**Background**

A firm that rents service robots to restaurants needs a wheeled, human-shaped waiter robot that carries one serving tray from kitchen to table. Staff load the tray and enter a table; the robot drives there, speaks to the guests and returns. Rented units get hard use. They go in and out of vans, chairs and knees knock them, and staff who have never seen one must cope with them.

**Goals**

- Carry 10 kg on the tray, with flat room for two 140 mm bowls and the rim 750 to 1,000 mm above the floor.
- Drive at 0.7 m/s, and climb 3 degree ramps fully loaded.
- Work 8 hours on one charge, at a mean draw of 45 W.
- Stop on touching a person without pushing on, at any speed.
- Let one person change the batteries with hand tools in 15 minutes, and roll the robot away by hand when it is switched off.
- Cost no more than EUR 7,000 to build, with at most EUR 60,000 of tooling.

**Constraints**

- 150 robots a year.
- About 1,400 mm tall; at most 650 mm long, 550 mm wide and 70 kg empty. It turns on the spot within an 800 mm circle.
- 24 V, to suit the firm's chargers.
- It follows 30 mm magnetic floor tape and reads floor tags, both from 20 mm above the floor.
- Floors have dips of up to 8 mm and are mopped damp. Drinks get spilt on the robot.
- The covers take a 100 N push from a knee or a chair.
- The maker has machining, sheet metal, welding and coating in house. Its suppliers cover castings, forgings, extrusions, mouldings in plastic and rubber, formed and printed plastics, springs, gears and electronics.

## Design

**1. What a table run asks for**

I plan on 60 kg empty and 70 kg laden. A 3 degree ramp takes 70 × 9.81 × sin 3° = 36 N. Speeding up at a gentle 0.5 m/s², to keep drinks in their cups, takes 35 N, and rolling resistance at 3% takes 21 N. Together that is 92 N.

**2. Turning between chairs: driven wheels in the middle**

Two driven wheels on a 350 mm track stand at the middle of the base, with a swivel caster near each corner. The robot turns about the point between the wheels. The hand tips, 288 mm ahead and 200 mm out, then sweep a circle of about 700 mm. With the driven wheels at the tail, 190 mm further back, the same hands would sweep 1,036 mm and break the 800 mm limit.

**3. Keeping the tyres on the floor**

Six wheels on a rigid base would leave a driven wheel hanging over a dip. So each gearmotor sits in a swing arm with 10 mm of wheel travel each way.

- The spring gives 62 N at 165 mm from the pivot, and the wheel stands at 110 mm: 62 × 165/110 = 93 N. The drive's own weight adds about 27 N, so each tyre presses with 120 N. In an 8 mm dip 86 N remains.
- At a friction of 0.6 the tyres pull 2 × 120 × 0.6 = 144 N.
- The pivot is only 45 mm above the floor, so traction changes the wheel's load by 45/110 of itself. Reversing or braking still leaves 116 N, against the 92 N needed.
- Arms and forks are milled from 6061-T6, because bores for gearbox and pivot must stay parallel. Two dowels set each fork's direction.

**4. Wheel drives**

Each wheel needs 46 N × 0.075 m = 3.5 N m. A bought 100 W gearmotor with a 30:1 reducer gives 7 N m rated and 15 N m peak. Its 3,000 rpm becomes 100 rpm, or 0.79 m/s on a 150 mm wheel.

The gearbox's output bearings carry the wheel. If the whole laden robot stood on its driven wheels, each shaft would see 343 N × 42 mm = 14.4 N m at the outer bearing. That is 30 MPa in 17 mm of steel. A sideways skid at a friction of 0.6 is worst at the step to the 14 mm keyed seat: (343 × 22 + 206 × 75)/269 = 85 MPa, before the notches of step and keyway. The gearbox's maker must confirm shaft and bearings for it.

The brake holds 0.4 × 30 = 12 N m at each wheel.

**5. Holding 10 kg in fixed hands**

The tray's centre is 267 mm ahead of the elbows, so the load alone asks for 98 N × 0.267 m = 26 N m, or 13 N m for each arm. With the weight of forearms, carrier and tray I allow 17 N m. A motor like the wheel's, at 7 N m, could not hold it, and larger ones would spend the budget on a movement that serving doesn't need. The arms are therefore rigid.

- The cores are 25 × 25 × 2 mm steel tube with 6 mm plates at the joints.
- Four M6 screws clamp each elbow: 4 × 5,000 N × 0.15 × 0.02 m = 60 N m. Curved slots let staff level the tray by 3 degrees each way.
- A folded 3 mm aluminium carrier ties both forearms. The ABS tray lifts out of its clips for washing.

**6. Batteries and frame**

45 W for 8 hours is 360 Wh. Two sealed lead batteries of 12 V and 20 Ah hold 480 Wh and weigh 12.4 kg. Lithium cells would be several kilograms lighter but dearer, and the mass limit has room for lead.

They don't fit in the base. Between drives and caster beams only 111 mm is free, and above the beams 67 mm; even on its side a battery needs 167 mm of length and 77 mm of height. They stand on the top deck, ahead of the axle, where they balance torso and head.

An 8 mm steel bottom plate keeps nearly 8 kg low. Above the decks, four 20 mm square posts carry a waist plate and a 40 × 40 × 2 mm spine. The laden arms put 34 N m into it. A 100 N push on the head, 630 mm above the spine's foot, adds 63 N m: 97,000/3,670 = 26 MPa.

**7. A skin that gets knocked**

At 150 a year, injection tools for shells over half a metre tall would use up the tooling budget. The large covers are vacuum-formed ABS with 3 mm walls. Skirt, torso and head are split so that each half draws off its form. Ribbed strips behind the side seams tie the front shells to the frame.

Small covers with bosses, catches and undercuts are printed in nylon powder, which needs no tool. The flank panels, which get scuffed first, hold by magnets and change without tools.

**8. Stopping**

A sealed switching edge rings the base. Its 9 mm stroke must be enough down a damp 3 degree ramp too, so the controller must hold the creep to 0.03 m/s. At an assumed friction of 0.3 the braked tyres give 64 N, of which the ramp takes 36 N: 28/70 = 0.4 m/s². In the 35 ms before the brakes grip, the ramp adds 0.018 m/s. The robot uses 2 mm to switch, 1.4 mm in the delay and 0.048²/(2 × 0.4) = 2.9 mm to brake, together 6.3 mm, or 7.4 mm if ballast brings it to 80 kg laden. A creep of 0.1 m/s, which the model still has, would take 23 mm. From 0.7 m/s on a dry, level floor the tyres give 116/70 = 1.66 m/s², which takes 0.7²/(2 × 1.66) = 0.15 m; down the damp ramp it takes 0.7²/(2 × 0.4) = 0.61 m. No edge that fits under this base covers that. At speed, a laser scanner and ultrasonic pairs must slow the robot first.

The stop button and the edges open a self-holding contactor. The button also cuts the drivers' torque and sets the brakes through a second channel. A release button lifts the brakes with the power off.

**9. Sensors, boards and leads**

- The tape sensor and tag reader sit 20 mm above the floor, in windows that keep the plate at least 30 mm away.
- The boards hang upright under the waist plate, and their leads loop below the rack so that drips fall off.
- Motor leads hang in loops that follow the swing arms. Arm leads run through the spine and shoulders.
- Each skirt half has its own sensor chain and plug.

**Making**

- Large shells, flank panels, visor and tray: vacuum-formed, then routed or drilled as needed.
- Arm covers, hands, console, seam strips and shell blocks: nylon powder printing.
- Steel plates, brackets and battery bay: laser-cut, bent where needed, powder-coated. Posts, spine and arm cores: sawn tube, welded.
- Decks, board rack and carrier: laser-cut and bent aluminium.
- Swing arms and forks: milled. Pillars, spring rods and pivot pins: turned.
- Bought: gearmotors, wheels, casters, switching edges, drivers, sensors, screen, batteries and switchgear.

**Assembly**

1. Weld the beams to the bottom plate; fit casters, pillars and floor sensors.
2. Add the middle deck with drivers, scanner and switchgear, then the top deck and posts.
3. Slide each drive in from the side; dowel and screw it from below.
4. Fit upper frame, boards, loudspeaker, neck and head.
5. Push the front shells' pegs into the frame and screw the shells from behind. Bolt on the arms, then the carrier.
6. Slide on base covers and bumpers.
7. Slide in the wired battery pack from behind: two pins, two screws, one plug.
8. Close the rear torso and rear skirt, snap on the flank panels and lay in the tray.

For a battery change the flank panels come off by hand and the rear skirt by six screws.

**Check against the brief**

- 10 kg on the tray: to be proof-tested. The elbow clamps hold 60 N m against 17, but their faces must be masked from the powder coat to keep their preload. The spine sees 26 MPa against a yield of 235; its welds and the 5 mm waist plate under it are still to be worked out.
- Bowls: met, 157 × 377 mm flat for 140 × 280. Rim height: met, 866 mm in 750 to 1,000, within 19 mm at either end of the levelling.
- 0.7 m/s: met, 0.79 m/s. Ramp: met by calculation on a dry, even ramp at a friction of 0.6, 116 N against 92 N in reverse; a damp one is to be tested. At a friction of 0.3 the tyres give 82 N forward and 64 N in reverse, enough for slope and rolling, 36 + 21 = 57 N, but not for speeding up at 0.5 m/s² as well, so the controller must still be made to start more gently there. Ballast up to 70 kg empty would raise the need to 92 × 80/70 = 105 N, and then a dry one is to be tested too; on a damp one slope and rolling alone would take 57 × 80/70 = 65 N, more than the tyres give in reverse, so ballast calls for stiffer suspension springs.
- 8 hours: not shown; 480 Wh gives 8.5 hours with 80% used, but 20 Ah is usually a 20-hour rating, and at 1.9 A or with age lead gives less. The run time must be worked out from the maker's discharge curves, then tested; if it falls short, larger batteries are needed.
- Stop on touch: missed. The edge covers only the creep, and hands or head can touch first, so the changes to hands, head and sensors below are needed. Once the creep is cut to 0.03 m/s, its 6.3 mm stop on a damp ramp is within the 9 mm stroke by calculation at a friction of 0.3, and is to be tested.
- Battery change in 15 minutes: to be tested. Rolling by hand: to be tested; the release button must be held, and it needs some charge in the batteries. With flat ones the goal is missed: the brakes also need a spring-return hand release, worked from behind.
- Cost and tooling: not costed; parts, labour and forms must be added up against EUR 7,000 and EUR 60,000 before release. Formed shells, tool-free small covers, lead batteries and rigid arms serve them.
- Size: met, 564 × 472 × 1,400 mm against 650 × 550 × about 1,400. Turning circle: met, about 700 mm against 800. Mass: about 60 kg, to be weighed.
- 24 V and reading height: met, 2 × 12 V in series and 20 mm. Dips: the driven wheels follow them with 10 mm of droop; how the 50 mm casters climb out is to be tested.
- 100 N on the covers, mopping and spills: to be tested.

Weak spots, of which I accept only the last:

- The narrow base tips easily. Empty, the casters on one side lift at 349 N × 0.15 m = 52 N m, a push of 60 N at the tray's rim. The base must grow to the 550 mm allowed and lengthen within the turning circle, with the casters further out both ways and ballast low down; how much has to be worked out for the brief's 100 N push from any side, laden and on a ramp, within 70 kg empty.
- The hands lead the bumper by 20 mm and the back of the head by 7 mm, so they can touch first. Both need switching edges in the stop loop, and the ultrasonic pairs that fill the hands' fronts must move clear of them; length and turning circle have room.
- Scanner and ultrasonic sensors are not safety-rated, and the stop circuit has no certified safety relay. Rated ones must slow the robot to its creep before any part of it can touch; which sensors do so has to be worked out, and they may break the EUR 7,000.
- The front skirt comes off only after carrier, arms and front torso.

Open points, not yet in the model below:

- Holding up release: touching people, tipping, and rolling with flat batteries.

design.py (build123d, millimetres) builds the pieces and their assembly, and ends with product, the parts list, where each made piece names the folder of its shop programs. Its other words: bodies: what moves as one, the first standing still; joins: how the copies of a body hold; joints: a tree, each at 0 in the pose drawn; stops: copies that meet at the end of a range; couples: gears, screws, belts and cables; followers: pushed along until they touch; rolls: how it runs on the floor; springs: their two ends; cables: drawn only; order: each copy with the way it comes from, and how far; show: about six seconds of the product at work; along: threaded on before the wire is fixed; carries: the load of its use; yearly: how many are made in a year; spec: the ratings, loads, sizes and flows of such a product; drives: what moves each axis; tools: tool points with their payload. Part 1 of 5:

FILE: design.py
"""Tray-carrying waiter robot. It faces -x, its left side is -y, and the origin lies on the floor between the drive wheels."""
import functools
import math

from build123d import *


# ================================================================ sizes of the skin
WALL, PANEL, BOND, SEAM, DRAFT = 3, 1.5, 0.2, 1, 2  # formed shells, bonded panels, bond line, open seams, degrees
COVER, FIT, BARB, HEAD_GAP = 2.5, 0.3, 0.7, 2  # wall, play and catches of sintered covers; gap under the head
BODY_X = 107  # axis of torso, neck and head; all shells above the base part here
BUMPER_L, BUMPER_W, BUMPER_R, BUMPER_T, BUMPER_Z0, BUMPER_Z1 = 536, 472, 52, 18, 14, 55
DIMPLE_Y, DIMPLE_Z, DIMPLE, EDGE_NOTCH, EDGE_GROOVE = 87, 28, (22, 9), (50, 2.5), 1  # blind marks in each end of the bumper, the notches under them, and the groove between its ribs
BASE_L, BASE_W, BASE_Z0, BASE_TOP, BASE_NOSE, BASE_SHOULDER, BASE_DRAFT = 516, 452, 56, 178, 95, 40, 3
BASE_OPENING, BASE_BAY = (-68, 211, 135), (232, 50)  # from x, to x, half width; to x and half width behind the DIN rail
COVER_SCREW, COVER_SEAT, COVER_HOLE = (180, 169), 175, 9  # on top of the base: x and y, z under the head, hole
SLOT_TOP, SLOT_END, SLOT_BACK, LINER_T = 222, -22, -80, 2
ROWS = {  # z, reach to the front, reach to the back, half width, fullness in front, fullness behind
    "skirt": [(125, 305, 135, 199, 2.55, 2.6), (200, 316, 141, 207, 2.6, 2.6), (275, 320, 146, 213, 2.65, 2.6), (350, 315, 148, 216, 2.75, 2.6),
              (425, 301, 148, 213, 2.87, 2.55), (500, 278, 145, 204, 3, 2.45), (575, 250, 139, 187, 3.05, 2.3), (650, 220, 129, 163, 3, 2.2),
              (725, 184, 115, 130, 2.8, 2.1), (800, 137, 97, 88, 2.4, 2)],
    "torso": [(610, 118, 116, 118, 2.1, 2.1), (662, 141, 141, 153, 2.1, 2.1), (714, 153, 155, 172, 2.1, 2.1), (766, 155, 158, 177, 2.1, 2.1),
              (818, 150, 154, 174, 2.1, 2.1), (870, 140, 145, 165, 2.1, 2.1), (922, 126, 134, 150, 2.1, 2.1), (974, 110, 119, 130, 2.1, 2.1),
              (1026, 92, 97, 103, 2.05, 2.05), (1078, 66, 66, 66, 2, 2)]}
CHEST_SEAM, TORSO_TOP = 843, 1066
HEM = [(0, 139), (60, 143), (110, 154), (150, 169), (185, 181)]  # y, z: the rear skirt's edge over the base
SIDE_PANEL = [(-116, BASE_Z0), (-100, 181), (SLOT_END, 181), (SLOT_END, SLOT_TOP), (-76, SLOT_TOP), (21, 488), (140, 470), (160, 340), (170, 175), (200, 130), (202, BASE_Z0)]
SIDE_PANEL_Y = 182  # its inner edge
MAGNETS = [("Front skirt", 60, 440), ("Front skirt", 0, 270), ("Front base cover", -60, 100), ("Rear base cover", 150, 100)]  # behind it: shell, x, z
MAGNET_HOLE, STRIKER_D, STRIKER_T = 12, 18, 2
GRILLE_TILT, GRILLE_DATUM = 28, 700  # the panel looks upward; z of its datum
GRILLE = (-194, 50, 10, 99, 18)  # up its slope: lower edge and half width, upper corners and half width, crown
GRILLE_ROWS, GRILLE_Z, GRILLE_RISE, GRILLE_PITCH, GRILLE_HOLE = (2, 3, 4, 5, 4, 5), 602, 26, 32, 7
INSET_TILT, INSET_HALF, INSET_WIDTHS = 55, 55, (50, 80)  # on the nose: its middle above level, half length, half widths
SONAR_Z, SONAR_PITCH, SONAR_HOLE, SONAR_LIP, SONAR_PASS, SONAR_CAN = 340, 25, 18, 19.2, 20, 16
SONAR_FRONT, SONAR_REAR = (-163, 16), 187  # x of the pairs on each flank
SONAR_TIE = 10  # a tied lead's depth behind the skirt's face
TRAY_SENSOR_Z, TRAY_SENSOR, TRAY_SENSOR_HOLE, MIC_Z, MIC_HOLE = 865, (28, 14, 18), 12, 1010, 8  # the sensor's window and depth
HEAD_Z, HEAD_R, VISOR_T, VISOR_TILT, VISOR_RIM, VISOR_HALF = 1230, 168, 2, 25, 32, 152
FACE_WINDOW = (150, 76, 20)  # behind the visor
EAR_R, EAR_CAP_R, EAR_Y, EAR_CROWN, EAR_SCREWS = 59, 45, 169, 178, 40
SHOULDER_Z, ELBOW_Z, ARM_LEAN, ARM_TOP, ARM_HALF = 990, 823, 11, 1034, 37
ARM_INNER, ARM_OUTER, ARM_SPLIT = (181, 131), (221, 207, 181), (207, 168)  # y at the elbow, (at mid height,) at the top; the elbow clears the hip by 4
BARREL_R, ELBOW_RING_R, ELBOW_CAP_R, ELBOW_OUT = 46, 47, 28, 230
FOREARM = [(-132, 164, 220, 780, 842, 22), (-40, 166, 220, 782, 842, 21), (41, 170, 219, 785, 842, 19)]  # x, y from and to, z from and to, corner radius
WRIST, ELBOW_NECK = (-179, 163, 208, 789, 835, 8), (66, 172.2, 215, 790, 838, 14)
HAND = [(-288, 147, 200, 797, 842, 5), (-179, 147, 212, 784, 842, 7)]
HAND_SONAR_Z, HAND_PAD, WRIST_BUTTON = 814, (-220, 815, 54, 40), (-117, 20)  # pad: x, z, length, height; button: x, degrees below level
TRAY_X, TRAY_Z, TRAY_L, TRAY_W, TRAY_H, TRAY_FLARE, TRAY_T = -160, 846, 180, 400, 20, 8, 2.5
CONSOLE_Z, CONSOLE_X, CONSOLE_TILT, CONSOLE_W, CONSOLE_H = 930, 242, 13, 190, 156  # with its buttons it stays inside the bumper's outline
SCREEN_UP, SCREEN_PLUG, SCREEN_VIEW, SCREEN_BODY, SCREEN_EARS = -20, 66, (154, 86), (165, 100, 16), (173, 80)  # 7 inch
BUTTON_UP, BUTTON_Y, BUTTON_HOLE, CONSOLE_SCREW = 55, 68, 22.3, (21, 972)  # IEC 60947-5-1 holes
RELEASE_Y, SNAP_HOLE = -43, 16  # the brakes' release button
ROCKER = (19.2, 13)  # cut-out for a 21 x 15 rocker switch

# ================================================================ sizes of the inside
CLEAR, CLINCH = {3: 3.4, 4: 4.5, 5: 5.5, 6: 6.6, 8: 9}, {4: 5.4, 5: 6.4}  # holes for screws and for self-clinching nuts
RIVET_HOLE, RIVET_HEAD, TAPPING_HOLE = 6, 0.8, 2.3  # M4 blind rivet nuts; 2.9 screws in plastic
FLOAT_HOLE, FLOAT_WASHER, FLOAT_BORE, FLOAT_BOSS, FLOAT_SEAT = 7, 12, 15, 20, 6  # the shells' M4 screws float 1.5 each way, for the scatter of the welded frame
FLOOR_Z, FLOOR_T, RAIL_T, RAIL_Z1 = 22, 8, 3, 52
FLOOR_TOP, RAIL_Z0, RAIL_IN = FLOOR_Z + FLOOR_T, FLOOR_Z - RAIL_T, BUMPER_T + RAIL_T
FLOOR_L, FLOOR_W, FLOOR_R = BUMPER_L - 2 * RAIL_IN, BUMPER_W - 2 * RAIL_IN, BUMPER_R - RAIL_IN
LEDGE_L, LEDGE_W, RAIL_GAP, TENON_Y, TENON_W = 140, 17.5, 0.5, 100, 20  # two tenons at each end of the bottom plate carry the rail's middle
C_RAIL_Z, C_RAIL, C_RAIL_BACK, C_RAIL_WALL, C_RAIL_MOUTH = 39, (20, 5.2), 2, 1.2, 12  # it holds the switching edge's foot: height and depth
EDGE_SKIN, EDGE_STROKE, EDGE_CAP = 2.5, 9, 2  # striking wall, depth of the sealed chamber, end caps
END_EDGE, SIDE_EDGE = BUMPER_W - 2 * BUMPER_R, BUMPER_L / 2 - BUMPER_R - SEAM / 2 - EDGE_CAP
END_SCREWS, SIDE_SCREWS = (-150, -50, 50, 150), (-80, 80)  # along the C-rails
BUMPER_LEAD = (-10, C_RAIL_Z, 10)  # y, z and diameter of the hole in each rail's end
WHEEL_D, WHEEL_W, TRACK, TYRE_T, RATIO = 150, 40, 350, 12, 30
AXLE_Z = WHEEL_D / 2
GEAR_FRAME, GEAR_PILOT, GEAR_PCD, GEAR_SHAFT, KEY, KEY_L = 60, 50, 70, 14, 5, 22  # 60 frame; key to DIN 6885
GEAR_Y, MOTOR_Y, BRAKE_Y, ENCODER_Y, DRIVE_END, HUB_Y = 138, 80, 42, 22, 8, (153, 182)  # faces of the drive, from the middle
SWING_T, SWING_W, SWING_HEAD, SWING_BOSS, SWING_TAIL, SWING = 12, 44, 32, 14, 10, 5.2
SWING_OUT = GEAR_Y + SWING_T
PIVOT_X, PIVOT_Y, PIVOT_Z = -110, SWING_OUT - SWING_W / 2, 45  # as low as the plate allows, so that driving and braking change the wheel's load little
PIN_D, BUSH_D, BUSH_L, BUSH_FLANGE, PIVOT_DROP = 12, 14, 15, 1, AXLE_Z - PIVOT_Z
FORK_GAP, FORK_W, FORK_L, FORK_H, FORK_BRIDGE = SWING_W + 2 * BUSH_FLANGE + 0.4, 72, 42, 62, 8
FORK_PITCH, FORK_DEPTH, FORK_DOWEL = (28, 59), 14, (6, 20)  # two screws on one diagonal, two dowels on the other
FLOOR_SEAT, FORK_SEAT = 5.98, 6.05  # the dowels are tight in the bottom plate and free in the fork
ROD_X, ROD_Y, ROD_D, ROD_THREAD, ROD_SLOT, DROOP_NUT = 55, 124, 12, 28, (22, 14), (26, 16)
# 60 N, or 120 N on each wheel, and still 80 N in a dip of 10. The castors keep nearly two thirds of the weight, which steadies the robot.
SPRING_WIRE, SPRING_D, SPRING_COILS, SPRING_FREE, SPRING_L = 1.9, 20, 12, 83.5, 50.5
SPRING_WASHER, SEAT_TRAVEL = 2.5, (-14, 16.5)  # ISO 7089 M12 at each end; the lower one bridges the slot and slides on the tail
BUFFER_Y, BUFFER_D, BUFFER_H = 142, 16, 22
CASTER_X, CASTER_Y, CASTER_H, CASTER_D, CASTER_TRAIL, CASTER_HOLES, CASTER_ROOM = 190, 168, 70, 50, 18, 46, 92  # as far out as they can swivel inside the rails
BEAM_T, BEAM_L = 3, 398
BEAM_TOP = CASTER_H + BEAM_T
PILLAR_AF, PILLAR_X, PILLAR_END_X, PILLAR_Y, PILLAR_TAP, PILLAR_STUD = 17, -45, 170, 110, 20, 16
NOSE_PILLAR = (-176, 98)  # their screws go in through the tape sensor's window
MID_Z, MID_T, TOP_Z, TOP_T, DECK_HALF = 140, 3, 261, 4, 152
MID_TOP, DECK_TOP = MID_Z + MID_T, TOP_Z + TOP_T
SPRING_Z = AXLE_Z + SWING_TAIL / 2 + SPRING_WASHER
ROD_GROOVE, CLIP_GROOVE = SPRING_Z + SPRING_L + SPRING_WASHER, (9, 1.15)  # z over the washer; diameter and width to DIN 6799
GROMMET_D, CABLE_BUSH = 30, 16
MID_GROMMETS, TOP_GROMMETS, WAIST_GROMMETS = ([(x, -y), (x, y)] for x, y in ((-30, 60), (88, 112), (55, 55)))
BATTERY, BATTERY_X, TERMINAL = (77, 181, 167), -65, (25, 76)  # 12 V 20 Ah; ahead of the axle, they balance torso and head
BAY_T, BAY_H, BAY_PLAY, MAT_T, PAD, PAD_SQUEEZE, BAY_PAD = 2, 50, 3, 5, (90, 90, 10), 3, (96, 30, 4)
BATTERY_Z = DECK_TOP + BAY_T + MAT_T
BAY_FRONT, BAY_SIDE = BATTERY_X - BATTERY[1] / 2 - BAY_PLAY - BAY_T, BATTERY[0] + BAY_PLAY + BAY_T  # its outer faces
PLASTIC_T, GUIDE_X, GUIDE_W, GUIDE_PLAY, GUIDE_SCREW_X = 6, (-155, -100, -64), 22, 1, (-143, -107)  # the pack's guides: front, start of the flare, back
PILOT, PILOT_HOLE, PILOT_Y, PILOT_Z = (6, 25), 7, 20, 283  # two pins on the pack's nose enter the top deck's tab
PACK_SCREWS, DECK_END, PACK_WAY, PACK_HOLE = [(195, -38), (195, 38)], 214, (197, -104), 20
LID_T, LID_FOOT, LID_FOOT_Y, LID_NOSE_Y, LID_NOSE_Z = 2, 18, 38, 15, 303  # its studs: behind its rear leg, and on the bay's front wall
FUSE_HOLDER, FUSE_STUDS, LINK_FUSE_Z, PLUS_FUSE = (44, 18, 14), [(-14, -17), (14, -17)], 425, (-30, 398)  # on the lid's legs; y and z
CONNECTOR_X, CONNECTOR, CONNECTOR_NOSE, CONNECTOR_STUDS = 92, (48, 35, 16), 15, [(15, -10), (15, 10)]  # on the bay's tail; each half
LID_X, LID_Z = BATTERY_X + BATTERY[1] / 2 + BAY_PLAY, BATTERY_Z + BATTERY[2] + PAD[2] - PAD_SQUEEZE  # its faces behind and above the batteries
TAPE_SENSOR, TAPE_SCREW_Y, TAG_X, TAG_READER, TAG_SCREW_Y, SENSOR_Z = (25, 160, 20), 60, -76, (60, 60, 20), 38, 20
STEEL_FREE, TAG_WINDOW_W, TAG_BRIDGE_Y = 30, 150, 83  # both sensors keep this far from plate and beam; the reader's window and the screws of its bridge
SCANNER_X, SCANNER_W, SCANNER_SCREWS = -125, 60, 44
DRIVER_X, DRIVER_Y, DRIVER, DRIVER_SCREWS = -112, 70, (80, 58, 28), 90
BOARD_Y, BOARD_Z, BOARD, BOARD_HOLES, BOARD_T, STANDOFF_L = 58, 522, (110, 100), (102, 92), 1.6, 12
RACK_X, RACK_T, RACK_FLANGE, RACK_SCREWS = 160, 3, (32, 88), [(140, -75), (140, 75)]  # the boards hang upright at the back, under the waist plate
ANTENNA = (51, 14)  # on the controller
LIGHT_BOARD, LIGHT_HOLES, LIGHT_X = (130, 56), (54, 36), -107
CONTROLLER_PLUGS = {"speaker": (-40, -44), "front skirt": (-28, -44), "rear skirt": (-15, -44), "scanner": (2, -44), "guide": (20, -44), "drivers": (36, -44), "screen": (-38, -34),
                    "microphone": (-23, -34), "head": (-11, -34), "left hand": (3, -34), "right hand": (16, -34), "chest": (29, -34), "link in": (-49, 10)}
POWER_PLUGS = {"left brake": (-38, -42), "right brake": (-25, -42), "front edge": (-11, -42), "rear edge": (4, -42), "torque off": (22, -42), "console": (-10, -22), "contactor": (14, -22),
               "supply": (-47, 18), "charger": (-47, -4), "link out": (49, 10)}
LIGHT_PLUG, PLUG_H = (0, -21), 7
INLINE = {"Console plug": (40, 25, 11), "Chest plug": (36, 13, 11), "Charger plug": (36, 10, 11), "Edge plug": (30, 9, 8), "Arm plug": (22, 10, 6)}  # mated pairs
INLINE_Z, ARM_PLUG, EDGE_PLUG, CHARGER_PLUG = 720, 50, (-40, 58), (160, -20)  # on the spine, along the upper arm, (y, z) on each beam's outer leg, (x, y) on the rear beam
DIN_X, DIN_Z, DIN_L, DIN_SCREW_Y = 134, 182, 108, 48  # on a tab of the middle deck, facing back
DIN_TALL, DIN_ENTRY, DIN_FUNNEL = 85, 18, 6  # the wires enter top and bottom, this far from the tab; 36 is free under the top deck
DIN_UNITS = {"Breaker": (-32, 18, 68), "Contactor": (-5, 36, 60), "Return terminal": (27, 28, 52)}  # y, width, depth
BASE_BLOCK_X, BASE_BLOCK_Y, BASE_BLOCK_T, BASE_BLOCK_W, SOCKET_Z, SOCKET_D = 90, 206.5, 15, 13, 100, 16
POST, POST_WALL, FOOT, FOOT_HOLE, PLATE_T = 20, 1.5, (70, 30), 23, 5
POSTS = [(x, y) for x in (PILLAR_X + FOOT_HOLE, PILLAR_END_X - FOOT_HOLE) for y in (-PILLAR_Y, PILLAR_Y)]
WAIST_Z, SPINE, SPINE_TOP, TUBE_WALL, GUSSET, STRAP_T, TAB_HALF = 595, 40, 1010, 2, (55, 90), 3, 50
WAIST_TOP = WAIST_Z + PLATE_T
BLOCK_Y = 35  # bonded blocks: shell, side, z, x of the frame's face
BLOCKS = {"Front hem block": ("skirt", -1, 303, -181), "Front waist block": ("skirt", -1, 560, -112), "Front hip block": ("torso", -1, 815, 5),
          "Chest block": ("torso", -1, 905, 5), "Rear hem block": ("skirt", 1, 295, 226), "Rear waist block": ("skirt", 1, 620, 222), "Rear hip block": ("torso", 1, 815, 190)}
PEG_D, PEG_L, PEG_HOLE, PEG_RIM = 8, 15, 14, 2  # the front blocks' pegs, and the grommets that take them
LAP, CHEST_LAP, LAP_T, RIB, RIB_T = 14, 8, 2.5, 12, 3  # strips behind the seams: half widths, thickness, depth and thickness of the rib
TAB_X, TAB_Y, BAR_X, BAR_Y, STAY_W = POSTS[-1][0] - POST / 2 - STRAP_T, 165, BODY_X + SPINE / 2, 135, 24  # stays for the flanks: tabs on the rear posts, bars on the spine
STRIPS = {  # shell, z from and to, x of the stays, y and heights of the screws
    "Skirt strip": ("Front skirt", SLOT_TOP + 2, 590, TAB_X, TAB_Y, (295, 550)), "Hip strip": ("Front skirt", 590.5, CHEST_SEAM + CHEST_LAP, BAR_X, BAR_Y, (814,)),
    "Chest strip": ("Front torso", CHEST_SEAM + CHEST_LAP + SEAM, SHOULDER_Z - 22, BAR_X, BAR_Y, (874,)), "Neck strip": ("Front torso", SHOULDER_Z + 22, TORSO_TOP - 10, 0, 0, ())}
SEAM_CLIPS = [("Rear skirt", "skirt", 340), ("Rear skirt", "skirt", 520), ("Rear skirt", "torso", 770), ("Rear torso", "torso", 930)]  # shell, body, z
MEMBRANE = (-160, 8, 76, 0.5)  # behind the grille: from and to up its slope, half width, thickness
SPEAKER_X, SPEAKER_TILT, SPEAKER_UP, SPEAKER_HOLES, SPEAKER_FOOT = -78, 23, 64, 62, (-92, 25)
STUB_D, SHOULDER_D, SHOULDER_T, SHOULDER_PCD, CORE = 30, 60, 8, 45, 25  # 4.5 of land between stub and threads, for a 2 fillet
SHOULDER_PINS, SHOULDER_FITS = [(0, -SHOULDER_PCD / 2), (0, SHOULDER_PCD / 2)], (3.98, 4.1)  # 4 mm pins: tight in the flange, free in the plate
ELBOW_Y, ELBOW_R, ELBOW_PCD, ELBOW_PIN, PIN_PRESS, ELBOW_TRIM = 206, 34, 40, 8, 0.04, 3
ELBOW_BEND, SHOULDER_BEND, ARM_T, TONGUE, TONGUE_W = ELBOW_Z + 39, SHOULDER_Z - 33, 6, 48, 30
SHOULDER_Y = ELBOW_Y - (SHOULDER_BEND - ELBOW_BEND) * math.tan(math.radians(ARM_LEAN)) - CORE / math.cos(math.radians(ARM_LEAN))
FLANGE_Y = SHOULDER_Y - ARM_T - SHOULDER_T
UPPER_TUBE, UPPER_SCREW, LUG_Z = (4, 90), 26, (885, 950)  # along the lean from the elbow's bend
FORE_Y, FORE_Z, FORE_X, SPACER_D = ELBOW_Y - ARM_T - CORE / 2, 816, (-226, 52), 12
CARRIER_PLAY = (3, 1)  # each way, across and along each forearm
STUD_X, FORE_SCREW_X, CARRIER_T, CLIP_Y, SIDE_CLIP_X = (-208, -95), (-190, -60, 20), 3, 85, 70
CARRIER_Z, BEAM_SLOTS, BEAM_SLOT_Z, BEAM_SLOT_H = TRAY_Z - CARRIER_T, [(-118, 28), (0, 128), (118, 28)], -16, 6  # slots in the carrier's beams: y and length
NECK_D, NECK_FLANGE_D, NECK_PCD, NECK_TOP, HEAD_FLANGE_T, BRACKET_T, BRACKET_Y = 32, 70, 54, 1262, 8, 3, 151

UP, DOWN, BOTH = (0, 0, 1), (0, 0, -1), (-1, 1)


# ================================================================ helpers
def sin(degrees):
    return math.sin(math.radians(degrees))


def cos(degrees):
    return math.cos(math.radians(degrees))


def tan(degrees):
    return math.tan(math.radians(degrees))


def at(point, way=UP, x=None):
    """A place whose z points along way."""
    return Plane(origin=point, z_dir=way, x_dir=x).location


def grid(a, b):
    return [(i * a / 2, j * b / 2) for i in BOTH for j in BOTH]


def circle_of(pcd):
    """Four places on a pitch circle, at 45 degrees."""
    return grid(pcd * cos(45), pcd * cos(45))


def rod(d, point, way, length, mode=Mode.ADD):
    add(Solid.make_cylinder(d / 2, length, Plane(origin=point, z_dir=way)), mode=mode)


def holes(d, points, way, depth):
    add([Solid.make_cylinder(d / 2, depth, Plane(origin=p, z_dir=way)) for p in points], mode=Mode.SUBTRACT)


def blind_hole(d, point, way, depth):
    """It ends in the drill's point."""
    rod(d, point, way, depth, Mode.SUBTRACT)
    add(Solid.make_cone(d / 2, 0, d / 2 / tan(59), Plane(origin=Vector(point) + Vector(way) * depth, z_dir=way)), mode=Mode.SUBTRACT)


def block(xs, ys, zs, mode=Mode.ADD):
    add(Solid.make_box(*(abs(b - a) for a, b in (xs, ys, zs)), Plane((min(xs), min(ys), min(zs)))), mode=mode)


def outline(points, plane=Plane.XY):
    """A face through corners (u, v) or rounded corners (u, v, radius)."""
    face = Face(Wire.make_polygon([p[:2] for p in points]))
    for u, v, radius in (p for p in points if len(p) == 3):
        face = face.fillet_2d(radius, [face.vertices().sort_by_distance((u, v, 0))[0]])
    return plane * (face if face.normal_at().Z > 0 else -face)


def mirrored(points):
    """An outline from its half at +v."""
    return points + [(p[0], -p[1], *p[2:]) for p in points[::-1] if p[1]]


def slot(length, width, plane):
    """A round-ended face along the plane's x."""
    with BuildSketch(mode=Mode.PRIVATE) as s:
        SlotOverall(length, width)
    return plane * s.face()


def flange(a, b, t, angle, leg, radius=None, up=UP):
    """A flange bent from the edge a-b of a sheet's underside; it leaves to the right of a-b, upward if angle is positive. leg is its straight length."""
    a, b, up, r = Vector(a), Vector(b), Vector(up), radius or t
    out = (b - a).normalized().cross(up)
    edge = Face(Wire.make_polygon([a, b, b + up * t, a + up * t]))
    hinge = Axis(a + up * (t + r if angle > 0 else -r), out.cross(up) * math.copysign(1, angle))
    bend = Solid.revolve(edge, abs(angle), hinge)
    add([bend, Solid.extrude(edge.rotate(hinge, abs(angle)), (out * cos(angle) + up * sin(angle)) * leg)])


def turned(points, axis=Axis.Z):
    """Revolves an outline of (radius, place along the axis) about Z or Y."""
    revolve(outline(points, Plane.XZ if axis == Axis.Z else Plane.XY), axis)


def laid_on(plane, shape):
    """The shape in the plane's own axes, as it lies in its machine."""
    with BuildPart() as p:
        add(shape.transform_shape(plane.forward_transform))
    return p.part


def other_hand(part):
    with BuildPart() as p:
        add(part.mirror(Plane.XZ))
    return p.part


# ================================================================ the skin's bodies
def skin_point(row, side, turn):
    """A point of a row, from its parting; side -1 is the front half, and turn runs from -90 to 90 across it."""
    z, reach, half, n = row[0], row[1 if side < 0 else 2], row[3], row[4 if side < 0 else 5]
    r = (abs(cos(turn)) ** n + abs(sin(turn)) ** n) ** (-1 / n)
    return Vector(side * reach * r * cos(turn), (half - tan(DRAFT) * reach * r * cos(turn)) * r * sin(turn), z)


def skin_row(rows, k, side, grow):
    """Points round one half of row k, moved outward by grow square to the skin."""
    below, above, points = rows[max(k - 1, 0)], rows[min(k + 1, len(rows) - 1)], []
    for turn in range(-90, 91, 9):
        along = skin_point(rows[k], side, min(turn + 0.1, 90)) - skin_point(rows[k], side, max(turn - 0.1, -90))
        out = Vector(along.Y, -along.X).normalized() * side if abs(turn) < 90 else Vector(0, turn / 90)
        rise = skin_point(above, side, turn) - skin_point(below, side, turn)
        points.append(skin_point(rows[k], side, turn) + out * grow * math.hypot(1, rise.dot(out) / rise.Z) + Vector(BODY_X, 0))
    return points


@functools.cache
def skin(name, side=0, grow=0.0):
    """The skirt or the torso as a solid: its front half (-1), its rear half (1) or the whole."""
    sections = []
    for k in range(len(ROWS[name])):
        halves = [skin_row(ROWS[name], k, s, grow) for s in ((side,) if side else BOTH)]
        halves[-1][0], halves[-1][-1] = halves[0][0], halves[0][-1]
        edges = [Edge.make_spline(half, parameters=list(range(len(half)))) for half in halves]
        sections.append(Wire(edges + [Edge.make_line(halves[0][-1], halves[0][0])] * bool(side)))
    return Solid.make_loft(sections)


@functools.cache
def base_body(grow=0.0):
    """The base's outer form, grown or shrunk square to its skin."""
    z0 = BASE_Z0 - 12
    with BuildPart() as p:
        for size, plane, mode in ((BASE_L, Plane.XZ, Mode.ADD), (BASE_W, Plane.YZ, Mode.INTERSECT)):
            half = [(size / 2 + grow / cos(BASE_DRAFT) - (z - BASE_Z0) * tan(BASE_DRAFT), z) for z in (z0, BASE_TOP + grow)]
            extrude(outline(half + [(-u, z) for u, z in half[::-1]], plane), 300, both=True, mode=mode)
        fillet(p.edges().filter_by(Axis.Y).group_by(Axis.Z)[-1], BASE_NOSE + grow)
        fillet([e for e in p.edges() if abs(e.center().Y) > BASE_W / 4 and e.center().Z > z0 + 1], BASE_SHOULDER + grow)
    return p.part


@functools.cache
def on_skin(name, point, way):
    """Where a line from point along way leaves the skin: a place with z outward and x level."""
    hits = [hit for face in skin(name).faces() for hit in face.find_intersection_points(Axis(point, way))]
    spot, out = max(hits, key=lambda hit: hit[0].dot(Vector(way)))
    out *= math.copysign(1, out.dot(Vector(way)))
    return Plane(origin=spot, z_dir=out, x_dir=Vector(UP).cross(out))


def sonar_places(shell):
    """The ultrasonic pairs of a shell, from right to left."""
    side, xs = {"front": (-1, SONAR_FRONT), "rear": (1, (SONAR_REAR,))}[shell]
    flank = lambda s: [on_skin("skirt", (x, 0, SONAR_Z), (0, s, 0)) for x in xs]
    return [*flank(1)[::-1], on_skin("skirt", (BODY_X, 0, SONAR_Z), (side, 0, 0)), *flank(-1)]


def pair_holes(places, d=SONAR_HOLE):
    return [(d, place.from_local_coords((s * SONAR_PITCH / 2, 0, 0)), place.z_dir) for place in places for s in BOTH]


def grille_holes():
    spots = [on_skin("skirt", (0, (i - (n - 1) / 2) * GRILLE_PITCH, GRILLE_Z + k * GRILLE_RISE), (-1, 0, 0)) for k, n in enumerate(GRILLE_ROWS) for i in range(n)]
    return [(GRILLE_HOLE, spot.origin, spot.z_dir) for spot in spots]


def block_holes(*names):
    """Ways for the screws of the rear blocks."""
    return [(FLOAT_BORE, on_skin(BLOCKS[n][0], (BODY_X, s * BLOCK_Y, BLOCKS[n][2]), (1, 0, 0)).origin, Vector(1, 0, 0)) for n in names for s in BOTH]


def shoulder_holes():
    return [(STUB_D + 6, on_skin("torso", (BODY_X - 1, 0, SHOULDER_Z), (0, s, 0)).origin + Vector(1, 0, 0), Vector(0, s, 0)) for s in BOTH]


def magnet_places():
    """The shell and the place on it of each magnet, first on the right, then on the left."""
    on_base = lambda x, z, s: Plane(origin=(x, s * (BASE_W / 2 - (z - BASE_Z0) * tan(BASE_DRAFT)), z), z_dir=(0, s * cos(BASE_DRAFT), sin(BASE_DRAFT)))
    return [(shell, on_skin("skirt", (x, 0, z), (0, s, 0)) if z > BASE_TOP else on_base(x, z, s)) for s in (1, -1) for shell, x, z in MAGNETS]


def shell_holes(name):
    """The drilled holes of a formed piece: diameter, point on the skin, outward direction."""
    ears = lambda side: [(CLEAR[4], Vector(side * EAR_SCREWS / 2, s * (HEAD_R - 3), z * EAR_SCREWS / 2), Vector(0, s, 0)) for s in BOTH for z in BOTH]
    neck = [(NECK_D + 4, Vector(0, 0, -HEAD_R), Vector(DOWN))]
    chest = [(d, place.origin, place.z_dir) for d, z in ((TRAY_SENSOR_HOLE, TRAY_SENSOR_Z), (MIC_HOLE, MIC_Z)) for place in [on_skin("torso", (BODY_X, 0, z), (-1, 0, 0))]]
    screws = lambda side: [(COVER_HOLE, Vector(side * COVER_SCREW[0], s * COVER_SCREW[1], COVER_SEAT), Vector(UP)) for s in BOTH]
    magnets = [(MAGNET_HOLE, place.origin, place.z_dir) for shell, place in magnet_places() if shell == name]
    return {"Front skirt": lambda: pair_holes(sonar_places("front")) + grille_holes() + magnets,
            "Rear skirt": lambda: pair_holes(sonar_places("rear")) + block_holes("Rear hem block", "Rear waist block", "Rear hip block"),
            "Front torso": lambda: shoulder_holes() + chest,
            "Rear torso": shoulder_holes, "Grille panel": grille_holes,
            "Right side panel": lambda: pair_holes(sonar_places("front")[:1], SONAR_PASS), "Left side panel": lambda: pair_holes(sonar_places("front")[-1:], SONAR_PASS),
            "Front head": lambda: ears(-1) + neck, "Rear head": lambda: ears(1) + neck,
            "Front base cover": lambda: magnets + screws(-1), "Rear base cover": lambda: magnets + screws(1) + [(SOCKET_D, socket_place().origin, socket_place().z_dir)]}[name]()


def pierce(name):
    add([Solid.make_cylinder(d / 2, 2 * (6 + d / 2), Plane(origin=point - way * (6 + d / 2), z_dir=way)) for d, point, way in shell_holes(name)], mode=Mode.SUBTRACT)


def nose_axis(side):
    """x and z of the axis that the base's nose (-1) or tail (1) is rounded about."""
    z = BASE_TOP - BASE_NOSE
    return side * (BASE_L / 2 - (z - BASE_Z0) * tan(BASE_DRAFT) - BASE_NOSE / cos(BASE_DRAFT)), z


def socket_place():
    x, z = nose_axis(1)
    out = Vector(math.sqrt(BASE_NOSE ** 2 - (SOCKET_Z - z) ** 2), 0, SOCKET_Z - z)
    return Plane(origin=Vector(x, 0, z) + out, z_dir=out, x_dir=(0, 1, 0))


# ================================================================ formed shells and panels
def half_shell(names, side, z0, z1):
    """One half of the named bodies between two heights, hollowed, with its share of the seam left open."""
    with BuildPart() as p:
        for name in names:
            add(skin(name, side))
        block((BODY_X + side * SEAM / 2, BODY_X + side * 400), (-300, 300), (z0, z1), Mode.INTERSECT)
        for name in names:
            add(skin(name, 0, -WALL), mode=Mode.SUBTRACT)
    return p.part


def make_front_skirt():
    with BuildPart() as p:
        add(half_shell(("skirt", "torso"), -1, SLOT_TOP, CHEST_SEAM - SEAM / 2))
        pierce("Front skirt")
    return p.part


def hem_line():
    """The rear skirt's lower edge, seen from behind."""
    (y, z), middle = HEM[-1], [(BODY_X, y, z) for y, z in [(-y, z) for y, z in HEM[:0:-1]] + HEM]
    return [Edge.make_line((BODY_X, -y - 30, z), middle[0]), *(Edge.make_three_point_arc(*middle[k:k + 3]) for k in range(0, 8, 2)), Edge.make_line(middle[-1], (BODY_X, y + 30, z))]


def make_rear_skirt():
    with BuildPart() as p:
        add(half_shell(("skirt", "torso"), 1, HEM[0][1] - 6, CHEST_SEAM - SEAM / 2))
        with BuildSketch(Plane.YZ.offset(BODY_X)):
            with BuildLine():
                add([Plane.YZ.offset(BODY_X).to_local_coords(edge) for edge in hem_line()])
                y, z = HEM[-1]
                Polyline((y + 30, z), (y + 30, 100), (-y - 30, 100), (-y - 30, z))
            make_face()
        extrude(amount=200, dir=(1, 0, 0), mode=Mode.SUBTRACT)
        pierce("Rear skirt")
    return p.part


def make_front_torso():
    with BuildPart() as p:
        add(half_shell(("torso",), -1, CHEST_SEAM + SEAM / 2, TORSO_TOP))
        pierce("Front torso")
    return p.part


def console_window():
    return outline([(y, z + CONSOLE_Z, 12) for y, z in mirrored([(-86, 74), (86, 74)])], Plane.YZ.offset(BODY_X))


def make_rear_torso():
    with BuildPart() as p:
        add(half_shell(("torso",), 1, CHEST_SEAM + SEAM / 2, TORSO_TOP))
        extrude(console_window(), 200, dir=(1, 0, 0), mode=Mode.SUBTRACT)  # for the console
        pierce("Rear torso")
    return p.part


def base_opening(side, start=0):
    """One half of the opening under the skirt, from x = start. In front it runs round the scanner."""
    (x0, x1, half), (x2, bay) = BASE_OPENING, BASE_BAY
    gap = SCANNER_W / 2 + 4
    rear, front = [(x1, half, 20), (x1, bay, 7), (x2, bay, 7)], [(x0, half, 20), (x0, gap, 7), (SCANNER_X - gap, gap, 7)]
    return outline(mirrored([(start, half), *(rear if side > 0 else front)]))


def base_half(name, side):
    """It draws off along x. The seam between the halves lies under the side panels and the skirt."""
    with BuildPart() as p:
        add(base_body())
        block((side * SEAM / 2, side * 300), (-300, 300), (BASE_Z0, 300), Mode.INTERSECT)
        add(base_body(-WALL), mode=Mode.SUBTRACT)
        extrude(base_opening(side), 200, mode=Mode.SUBTRACT)
        pierce(name)
    return p.part


def make_front_base_cover():
    return base_half("Front base cover", -1)


def make_rear_base_cover():
    return base_half("Rear base cover", 1)


def side_panel_outline():
    """Seen from the side; it runs past the base's lower edge."""
    radii = (0, 0, 6, 6, 0, 25, 45, 300, 60, 60, 0)
    return outline([(x, z - 5 * (z == BASE_Z0), *[r] * bool(r)) for (x, z), r in zip(SIDE_PANEL, radii)], Plane.XZ)


@functools.cache
def make_right_side_panel():
    with BuildPart() as p:
        add(skin("skirt", 0, BOND + PANEL))
        add(base_body(BOND + PANEL))
        block((-300, 300), (SIDE_PANEL_Y, 300), (BASE_Z0, 600), Mode.INTERSECT)
        extrude(side_panel_outline(), 300, dir=(0, 1, 0), mode=Mode.INTERSECT)
        add(skin("skirt", 0, BOND), mode=Mode.SUBTRACT)
        add(base_body(BOND), mode=Mode.SUBTRACT)
        pierce("Right side panel")
    return p.part


def make_left_side_panel():
    return other_hand(make_right_side_panel())


def grille_place():
    return Plane(origin=(0, 0, GRILLE_DATUM), z_dir=(-cos(GRILLE_TILT), 0, sin(GRILLE_TILT)), x_dir=(0, -1, 0))


def grille_outline():
    low, half0, high, half1, crown = GRILLE
    return outline([(-half0, low, 16), (half0, low, 16), (half1, high, 8), (0, crown, 200), (-half1, high, 8)])


def make_grille_panel():
    with BuildPart() as p:
        add(skin("skirt", -1, BOND + PANEL))
        extrude(grille_place() * grille_outline(), 200, mode=Mode.INTERSECT)
        add(skin("skirt", -1, BOND), mode=Mode.SUBTRACT)
        pierce("Grille panel")
    return laid_on(grille_place(), p.part)


def make_grille_membrane():
    """Water-repellent acoustic cloth, bonded behind the grille's holes: sound passes, spilt drinks run off outside."""
    low, high, half, t = MEMBRANE
    with BuildPart() as p:
        add(skin("skirt", -1, -WALL - BOND / 2))
        extrude(grille_place() * outline([(-half, low), (half, low), (half, high), (-half, high)]), 200, mode=Mode.INTERSECT)
        add(skin("skirt", -1, -WALL - BOND / 2 - t), mode=Mode.SUBTRACT)
    return laid_on(grille_place(), p.part)


def inset_outline():
    return outline(mirrored([(-INSET_HALF + 2, INSET_WIDTHS[0], 12), (INSET_HALF - 2, INSET_WIDTHS[1], 4)]))


def make_nose_inset():
    """About the axis of the base's nose, its middle on +z."""
    with BuildPart() as p:
        rod(2 * (BASE_NOSE + BOND + PANEL), (0, -100, 0), (0, 1, 0), 200)
        rod(2 * (BASE_NOSE + BOND), (0, -100, 0), (0, 1, 0), 200, Mode.SUBTRACT)
        extrude(inset_outline(), 200, mode=Mode.INTERSECT)
    return p.part


def ball(radius):
    """A sphere with its poles on x, so that its seam lies clear of the ears."""
    return Solid.make_sphere(radius, Plane.YZ.rotated((90, 0, 0)))


def face_window():
    w, h, r = FACE_WINDOW
    return outline(mirrored([(-w / 2, h / 2, r), (w / 2, h / 2, r)]), Plane.YZ)


def head_shell(side):
    with BuildPart() as p:
        add(ball(HEAD_R))
        add(ball(HEAD_R - WALL), mode=Mode.SUBTRACT)
        block((side * SEAM / 2, side * 200), (-200, 200), (-200, 200), Mode.INTERSECT)
    return p.part


def make_front_head():
    with BuildPart() as p:
        add(head_shell(-1))
        extrude(face_window(), 200, dir=(-1, 0, 0), mode=Mode.SUBTRACT)
        pierce("Front head")
    return p.part


def make_rear_head():
    with BuildPart() as p:
        add(head_shell(1))
        pierce("Rear head")
    return p.part


def visor_outline():
    """Seen along the visor's axis: clear of the ears, and blended into its rim."""
    return outline(mirrored([(-175, 95), (-76, VISOR_HALF, 70), (76, VISOR_HALF, 70), (175, 95)]))


def make_visor():
    with BuildPart() as p:
        Sphere(HEAD_R + BOND + VISOR_T)
        Sphere(HEAD_R + BOND, mode=Mode.SUBTRACT)
        extrude(visor_outline().moved(Location((0, 0, VISOR_RIM))), 200, mode=Mode.INTERSECT)
    return p.part


def tray_form(inset, top):
    """The tray as a solid, inset square to its skin, from its underside up to top."""
    lean = math.degrees(math.atan(TRAY_FLARE / TRAY_H))
    less = 2 * (TRAY_FLARE + inset / cos(lean) - inset * tan(lean))
    with BuildPart() as p:
        with BuildSketch(Plane.XY.offset(inset)):
            RectangleRounded(TRAY_L - less, TRAY_W - less, 16 - less / 2)
        extrude(amount=top - inset, taper=-lean)
        fillet(p.edges().group_by(Axis.Z)[0], 5 - inset)
    return p.part


def make_tray():
    with BuildPart() as p:
        add(tray_form(0, TRAY_H))
        add(tray_form(TRAY_T, TRAY_H + 1), mode=Mode.SUBTRACT)
    return p.part


SLOT_GAP, SLOT_WALL_H = SCANNER_W / 2 + 4, SLOT_TOP - BASE_TOP - LINER_T - 2 * SEAM


def make_slot_liner():
    """The black floor of the slot on one side of the scanner; turned over, it serves the other side."""
    with BuildPart() as p:
        extrude(outline([(-160, SLOT_GAP), (-160, 92, 30), (-100, 168, 120), (SLOT_END - 16, 189), (SLOT_END + 5, 191), (SLOT_BACK + 6, 122), (SLOT_BACK + 6, SLOT_GAP)]), LINER_T / 2, both=True)
    return p.part


def make_slot_wall():
    """Shuts the slot on one side of the scanner; z = 0 is its front face, and x runs outward."""
    corner, half = 120, SLOT_WALL_H / 2
    with BuildPart() as p:
        block((SLOT_GAP, corner), (-half, half), (0, LINER_T))
        flange((corner, -half, 0), (corner, half, 0), LINER_T, 42, 85, 10)
    return p.part


def make_striker():
    """Bonded inside a shell, behind the hole that a side panel's magnet sits in."""
    with BuildPart() as p:
        rod(STRIKER_D, (0, 0, 0), UP, STRIKER_T)
    return p.part


def make_base_block():
    """Bonded to a base cover's side, it stands on the bottom plate."""
    wall = lambda z: BASE_W / 2 - WALL - BOND / 2 - (z + FLOOR_TOP - BASE_Z0) * tan(BASE_DRAFT) - BASE_BLOCK_Y
    half = BASE_BLOCK_W / 2
    with BuildPart() as p:
        extrude(outline([(-half, 0), (half, 0), (half, 28), (wall(28), 28), (wall(62), 62), (wall(62) - 4, 62), (-half, 36)], Plane.YZ), BASE_BLOCK_T / 2, both=True)
        blind_hole(6, (0, 0, 0), UP, 14)  # for an M5 insert
    return p.part


def make_cover_boss():
    """Bonded under a base cover's end, it stands on the middle deck; its spigot fills the cover's hole and takes the screw's head. x runs outward."""
    x, z = nose_axis(1)
    with BuildPart() as p:
        rod(20, (0, 0, 0), UP, BASE_TOP - MID_TOP)
        rod(2 * (BASE_NOSE - WALL - BOND / 2), (x - COVER_SCREW[0], -20, z - MID_TOP), (0, 1, 0), 40, Mode.INTERSECT)
        rod(COVER_HOLE - 2 * FIT, (0, 0, 0), UP, COVER_SEAT - MID_TOP)
        holes(5, [(0, 0, 0)], UP, BASE_TOP - MID_TOP)
    return p.part


# ================================================================ sintered covers and fittings
def make_shell_block(name):
    """A pad with two bosses that reach the frame: with pegs in front, with floating screws behind. It is bonded into its shell on a jig."""
    shell, side, z, face = BLOCKS[name]
    start = face - PEG_RIM * (side < 0)
    points = [(start, s * BLOCK_Y, z) for s in BOTH]
    with BuildPart() as p:
        block((start, face + side * 90), (-BLOCK_Y - 14, BLOCK_Y + 14), (z - 14, z + 14))
        add(skin(shell, side, -WALL - 4), mode=Mode.SUBTRACT)
        block((start, face + side * 90), (-BLOCK_Y, BLOCK_Y), (z - 1.5, z + 1.5))
        for point in points:
            rod(15 if side < 0 else FLOAT_BOSS, point, (side, 0, 0), 90)
        add(skin(shell, side, -WALL - BOND), mode=Mode.INTERSECT)
        if side < 0:
            for point in points:
                rod(PEG_D, point, (1, 0, 0), PEG_L)
            chamfer(p.edges().group_by(Axis.X)[-1], 2.5)
        else:
            holes(FLOAT_HOLE, points, (1, 0, 0), 90)
            holes(FLOAT_BORE, [(x + FLOAT_SEAT, y, z) for x, y, z in points], (1, 0, 0), 90)
    return p.part


def lining(side, depth, xs, ys, zs):
    """What lies in a box between the shells' bond line and a depth under it."""
    names = [name for name, rows in ROWS.items() if rows[0][0] < zs[1] and rows[-1][0] > zs[0]]
    with BuildPart() as p:
        for name in names:
            add(skin(name, side, -WALL - BOND))
        block(xs, ys, zs, Mode.INTERSECT)
        for name in names:
            add(skin(name, side, -WALL - BOND - depth), mode=Mode.SUBTRACT)
    return p.part


def make_seam_strip(name):
    """A ribbed strip behind a side seam. It is bonded into the front shell and screwed to the frame from behind, and the rear shell laps over it.
    Turned about the body's axis, it serves the other side."""
    _, z0, z1, face, y, heights = STRIPS[name]
    edge = BODY_X + SEAM / 2
    with BuildPart() as p:
        add(lining(1, RIB, (edge, BODY_X + LAP), (0, 300), (z0, z1)))
        for body in ROWS:
            add(skin(body, 1, -WALL - BOND - LAP_T).split(Plane.YZ.offset(BODY_X + RIB_T / 2)), mode=Mode.SUBTRACT)
        extrude(p.faces().sort_by(Axis.X)[0], SEAM / 2, dir=(-1, 0, 0))
        mirror(about=Plane.YZ.offset(BODY_X))
        for z in heights:
            wall = on_skin("skirt" if z < WAIST_Z else "torso", (BODY_X + LAP / 2, 0, z), (0, 1, 0)).origin.Y - WALL - LAP_T / 2
            block((BODY_X - 8, BODY_X + 8), (y, wall), (z - 2, z + 2))
            block((BODY_X - 2, BODY_X + 2), (y, wall - 5), (z - 6, z + 6))
            rod(14, (face, y, z), (-1, 0, 0), 2 * (face - BODY_X))
            holes(5, [(face, y, z)], (-1, 0, 0), 2 * (face - BODY_X))  # for an M4 insert
    return p.part


def make_chest_lap(side):
    """A ribbed strip behind the level seam. In front it is bonded to the skirt, so that it sheds outward; behind, to the torso, so that the skirt comes off alone."""
    room = skin("torso", side, -WALL - BOND - LAP_T)
    with BuildPart() as p:
        add(lining(side, RIB, (BODY_X + side * (LAP + SEAM), BODY_X + side * 200), (-300, 300), (CHEST_SEAM - CHEST_LAP, CHEST_SEAM + CHEST_LAP)))
        for s in BOTH:
            add(room.split(Plane((0, 0, CHEST_SEAM + s * RIB_T / 2), z_dir=(0, 0, s))), mode=Mode.SUBTRACT)
    return p.part


def make_seam_clip():
    """Bonded into a rear shell, its tongue runs in behind the seam strip and draws the edge flush. z = 0 on the skin, x forward."""
    pad, grip = -WALL - FIT, -WALL - LAP_T - 1
    with BuildPart() as p:
        extrude(outline([(-8, pad), (7, pad), (7, grip), (10, grip), (19, grip - 2.5), (19, grip - 4.5), (7, grip - 3.5), (-8, grip)], Plane.XZ), 8, both=True)
    return p.part


def make_neck_collar():
    """One half, for the rim of a torso shell."""
    with BuildPart() as p:
        turned([(62, -8), (66, -8), (66, 0), (72, 0), (72, 2), (67, 5), (67, 12), (62, 12)])
        block((-100, SEAM / 2), (-100, 100), (-20, 20), Mode.SUBTRACT)
        add(Solid.make_sphere(HEAD_R + HEAD_GAP).moved(Location((0, 0, HEAD_Z - TORSO_TOP - BOND))), mode=Mode.SUBTRACT)
    return p.part


def on_head(radius, grow=BOND):
    """How far from the head's centre its skin lies, at this distance from the ears' axis."""
    return math.sqrt((HEAD_R + grow) ** 2 - radius ** 2)


def make_ear_ring():
    """About the ears' axis, from the head's centre. It clamps both head shells."""
    r = EAR_CAP_R
    with BuildPart() as p:
        turned([(20, 150), (EAR_R, 150), (EAR_R, on_head(EAR_R) + 1), (r + 3, EAR_Y), (r, EAR_Y), (r, EAR_Y - 1.5), (r + 1, EAR_Y - 1.5), (r + 1, EAR_Y - 4), (r - 4, EAR_Y - 4), (r - 9, EAR_Y), (20, EAR_Y)])
        Sphere(HEAD_R, mode=Mode.SUBTRACT)
        holes(CLEAR[4], [(x, y, 150) for x, y in grid(EAR_SCREWS, EAR_SCREWS)], UP, 30)
    return p.part


def catches(r, edge):
    """Three fingers, slit out of a cap's skirt along its edge. Each has a barb with a ramp on both sides, so that the cap pries off again."""
    def sector(points, place, start, end):
        face = outline([(r + u, edge + v) for u, v in points], Plane.XZ)
        return Solid.revolve(face.rotate(Axis.Z, place + math.degrees(start / r)), math.degrees((end - start) / r), Axis.Z)

    tip = FIT + BARB
    for place in range(0, 360, 120):
        add(sector([(-1, 0), (0, 0), (tip, 1.4), (tip, 1.6), (0, 2.6), (-1, 2.6)], place, -1.9, 2))
        add(sector([(-3, 2.8), (1, 2.8), (1, 3.6), (-3, 3.6)], place, -2.5, 10), mode=Mode.SUBTRACT)
        add(sector([(-3, -1), (1, -1), (1, 3.6), (-3, 3.6)], place, -3, -2), mode=Mode.SUBTRACT)


def make_ear_cap():
    """A dome that snaps into the ring."""
    r, edge = EAR_CAP_R - FIT, EAR_Y - 3.9
    with BuildPart() as p:
        with BuildSketch(Plane.XZ):
            with BuildLine():
                Polyline((r, EAR_Y + 1), (r, edge), (r - 1.4, edge), (r - 1.4, EAR_Y - 0.2))
                TangentArc((0, EAR_CROWN - 1.6), (r - 1.4, EAR_Y - 0.2), tangent=(1, 0))
                TangentArc((0, EAR_CROWN), (r, EAR_Y + 1), tangent=(1, 0))
                Line((0, EAR_CROWN), (0, EAR_CROWN - 1.6))
            make_face()
        revolve()
        catches(r, edge)
    return p.part

def make_ear_seat():
    """Fills the room between the head bracket and the shells."""
    with BuildPart() as p:
        rod(70, (0, 0, BRACKET_Y), UP, 20)
        holes(40, [(0, 0, BRACKET_Y)], UP, 20)
        Sphere(HEAD_R - WALL, mode=Mode.INTERSECT)
        holes(CLEAR[4], [(x, y, BRACKET_Y) for x, y in grid(EAR_SCREWS, EAR_SCREWS)], UP, 20)
    return p.part


@functools.cache
def upper_arm_form(inset):
    """The right upper arm with its elbow barrel, inset square to its skin."""
    top, half = ARM_TOP - inset, ARM_HALF - inset
    with BuildPart() as p:
        with BuildSketch(Plane.YZ.offset(BODY_X)):
            with BuildLine():
                ends = (ARM_OUTER[0] - 0.5 - inset, ELBOW_Z), (ARM_OUTER[2] - inset, top)
                ThreePointArc(ends[0], (ARM_OUTER[1] - inset, (ELBOW_Z + ARM_TOP) / 2), ends[1])
                Polyline(ends[1], (ARM_INNER[1] + inset, top), (ARM_INNER[0] + 0.5 + inset, ELBOW_Z), ends[0])
            make_face()
        extrude(amount=half, both=True)
        fillet(p.edges().filter_by(Axis.Y).group_by(Axis.Z)[-1], 26 - inset)
        outer = max(p.faces().filter_by(GeomType.CYLINDER), key=lambda face: face.area)
        fillet([e for e in outer.edges() if e.center().Z > ELBOW_Z + 1], 9 - inset)
        rod(2 * (BARREL_R - inset), (BODY_X, ARM_INNER[0] + inset, ELBOW_Z), (0, 1, 0), ARM_OUTER[0] - ARM_INNER[0] - 2 * inset)
    return p.part


def arm_split(grow=0.0):
    """The plane between an upper arm's inner and outer cover; z points outward."""
    way = Vector(0, ARM_TOP - ELBOW_Z, ARM_SPLIT[0] - ARM_SPLIT[1])
    return Plane(origin=(BODY_X, ARM_SPLIT[0], ELBOW_Z), z_dir=way, x_dir=(1, 0, 0)).offset(grow)


def upper_core():
    """The right upper arm's tube: z runs up its axis from the elbow plate's bend, y outward."""
    return Plane(origin=Vector(BODY_X, ELBOW_Y, ELBOW_BEND) - Vector(0, cos(ARM_LEAN), sin(ARM_LEAN)) * CORE / 2, z_dir=(0, -sin(ARM_LEAN), cos(ARM_LEAN)), x_dir=(1, 0, 0))


def lug_points():
    """Where the screws of the outer cover enter the back of the inner one."""
    plane = arm_split(-7)
    return [Vector(BODY_X + ARM_HALF, plane.origin.Y - (z - plane.origin.Z) * plane.z_dir.Z / plane.z_dir.Y, z) for z in LUG_Z]


def upper_arm_shell():
    with BuildPart() as p:
        add(upper_arm_form(0))
        add(upper_arm_form(COVER), mode=Mode.SUBTRACT)
        block((BODY_X - BARREL_R - 1, BODY_X - 30), (ARM_INNER[0] + 4, 213), (FORE_Z - 20, FORE_Z + 20), Mode.SUBTRACT)  # the forearm's way out
    return p.part


@functools.cache
def make_right_inner_arm_cover():
    shoulder, core = (BODY_X, 95, SHOULDER_Z), upper_core()
    seat = core.from_local_coords((0, -CORE / 2, UPPER_SCREW))
    with BuildPart() as p:
        add(upper_arm_shell())
        split(bisect_by=arm_split(), keep=Keep.BOTTOM)
        rod(SHOULDER_D + 2 * (COVER + FIT), shoulder, (0, 1, 0), FLANGE_Y + 3 - shoulder[1])
        rod(SHOULDER_D + 2 * FIT, shoulder, (0, 1, 0), 60, Mode.SUBTRACT)
        add(skin("torso", -1, 1.2), mode=Mode.SUBTRACT)
        parting = skin("torso", -1, 1.2).faces().filter_by(Plane.YZ)[0]
        extrude(parting, SHOULDER_D, dir=(1, 0, 0), mode=Mode.SUBTRACT)  # so that the rear torso draws off past it
        rod(14, seat - core.y_dir * RIVET_HEAD, -core.y_dir, 7.5)
        holes(CLEAR[4], [seat], -core.y_dir, 20)
        holes(9, [seat - core.y_dir * 5], -core.y_dir, 20)
        holes(CLEAR[3], lug_points(), (-1, 0, 0), 4)
    return laid_on(arm_split(), p.part)


@functools.cache
def make_right_outer_arm_cover():
    with BuildPart() as lugs:
        for point in lug_points():
            inside = point - Vector(COVER, 0, 0)
            block((inside.X - 10, inside.X), (inside.Y - 5, inside.Y + 30), (inside.Z - 5, inside.Z + 5))
        add(upper_arm_form(1), mode=Mode.INTERSECT)
        holes(TAPPING_HOLE, lug_points(), (-1, 0, 0), 14)
    with BuildPart() as p:
        add(upper_arm_shell())
        split(bisect_by=arm_split(0.1), keep=Keep.TOP)
        add(lugs.part)
        collar = (BODY_X, ELBOW_Y + ARM_T + 2 * FIT, ELBOW_Z)  # a push on the elbow goes through it into the steel
        rod(2 * ELBOW_R + 2, collar, (0, 1, 0), ARM_OUTER[0] - 1 - collar[1])
        holes(2 * ELBOW_CAP_R + 6, [collar], (0, 1, 0), 20)
    return laid_on(arm_split(), p.part)


def make_left_inner_arm_cover():
    return other_hand(make_right_inner_arm_cover())


def make_left_outer_arm_cover():
    return other_hand(make_right_outer_arm_cover())
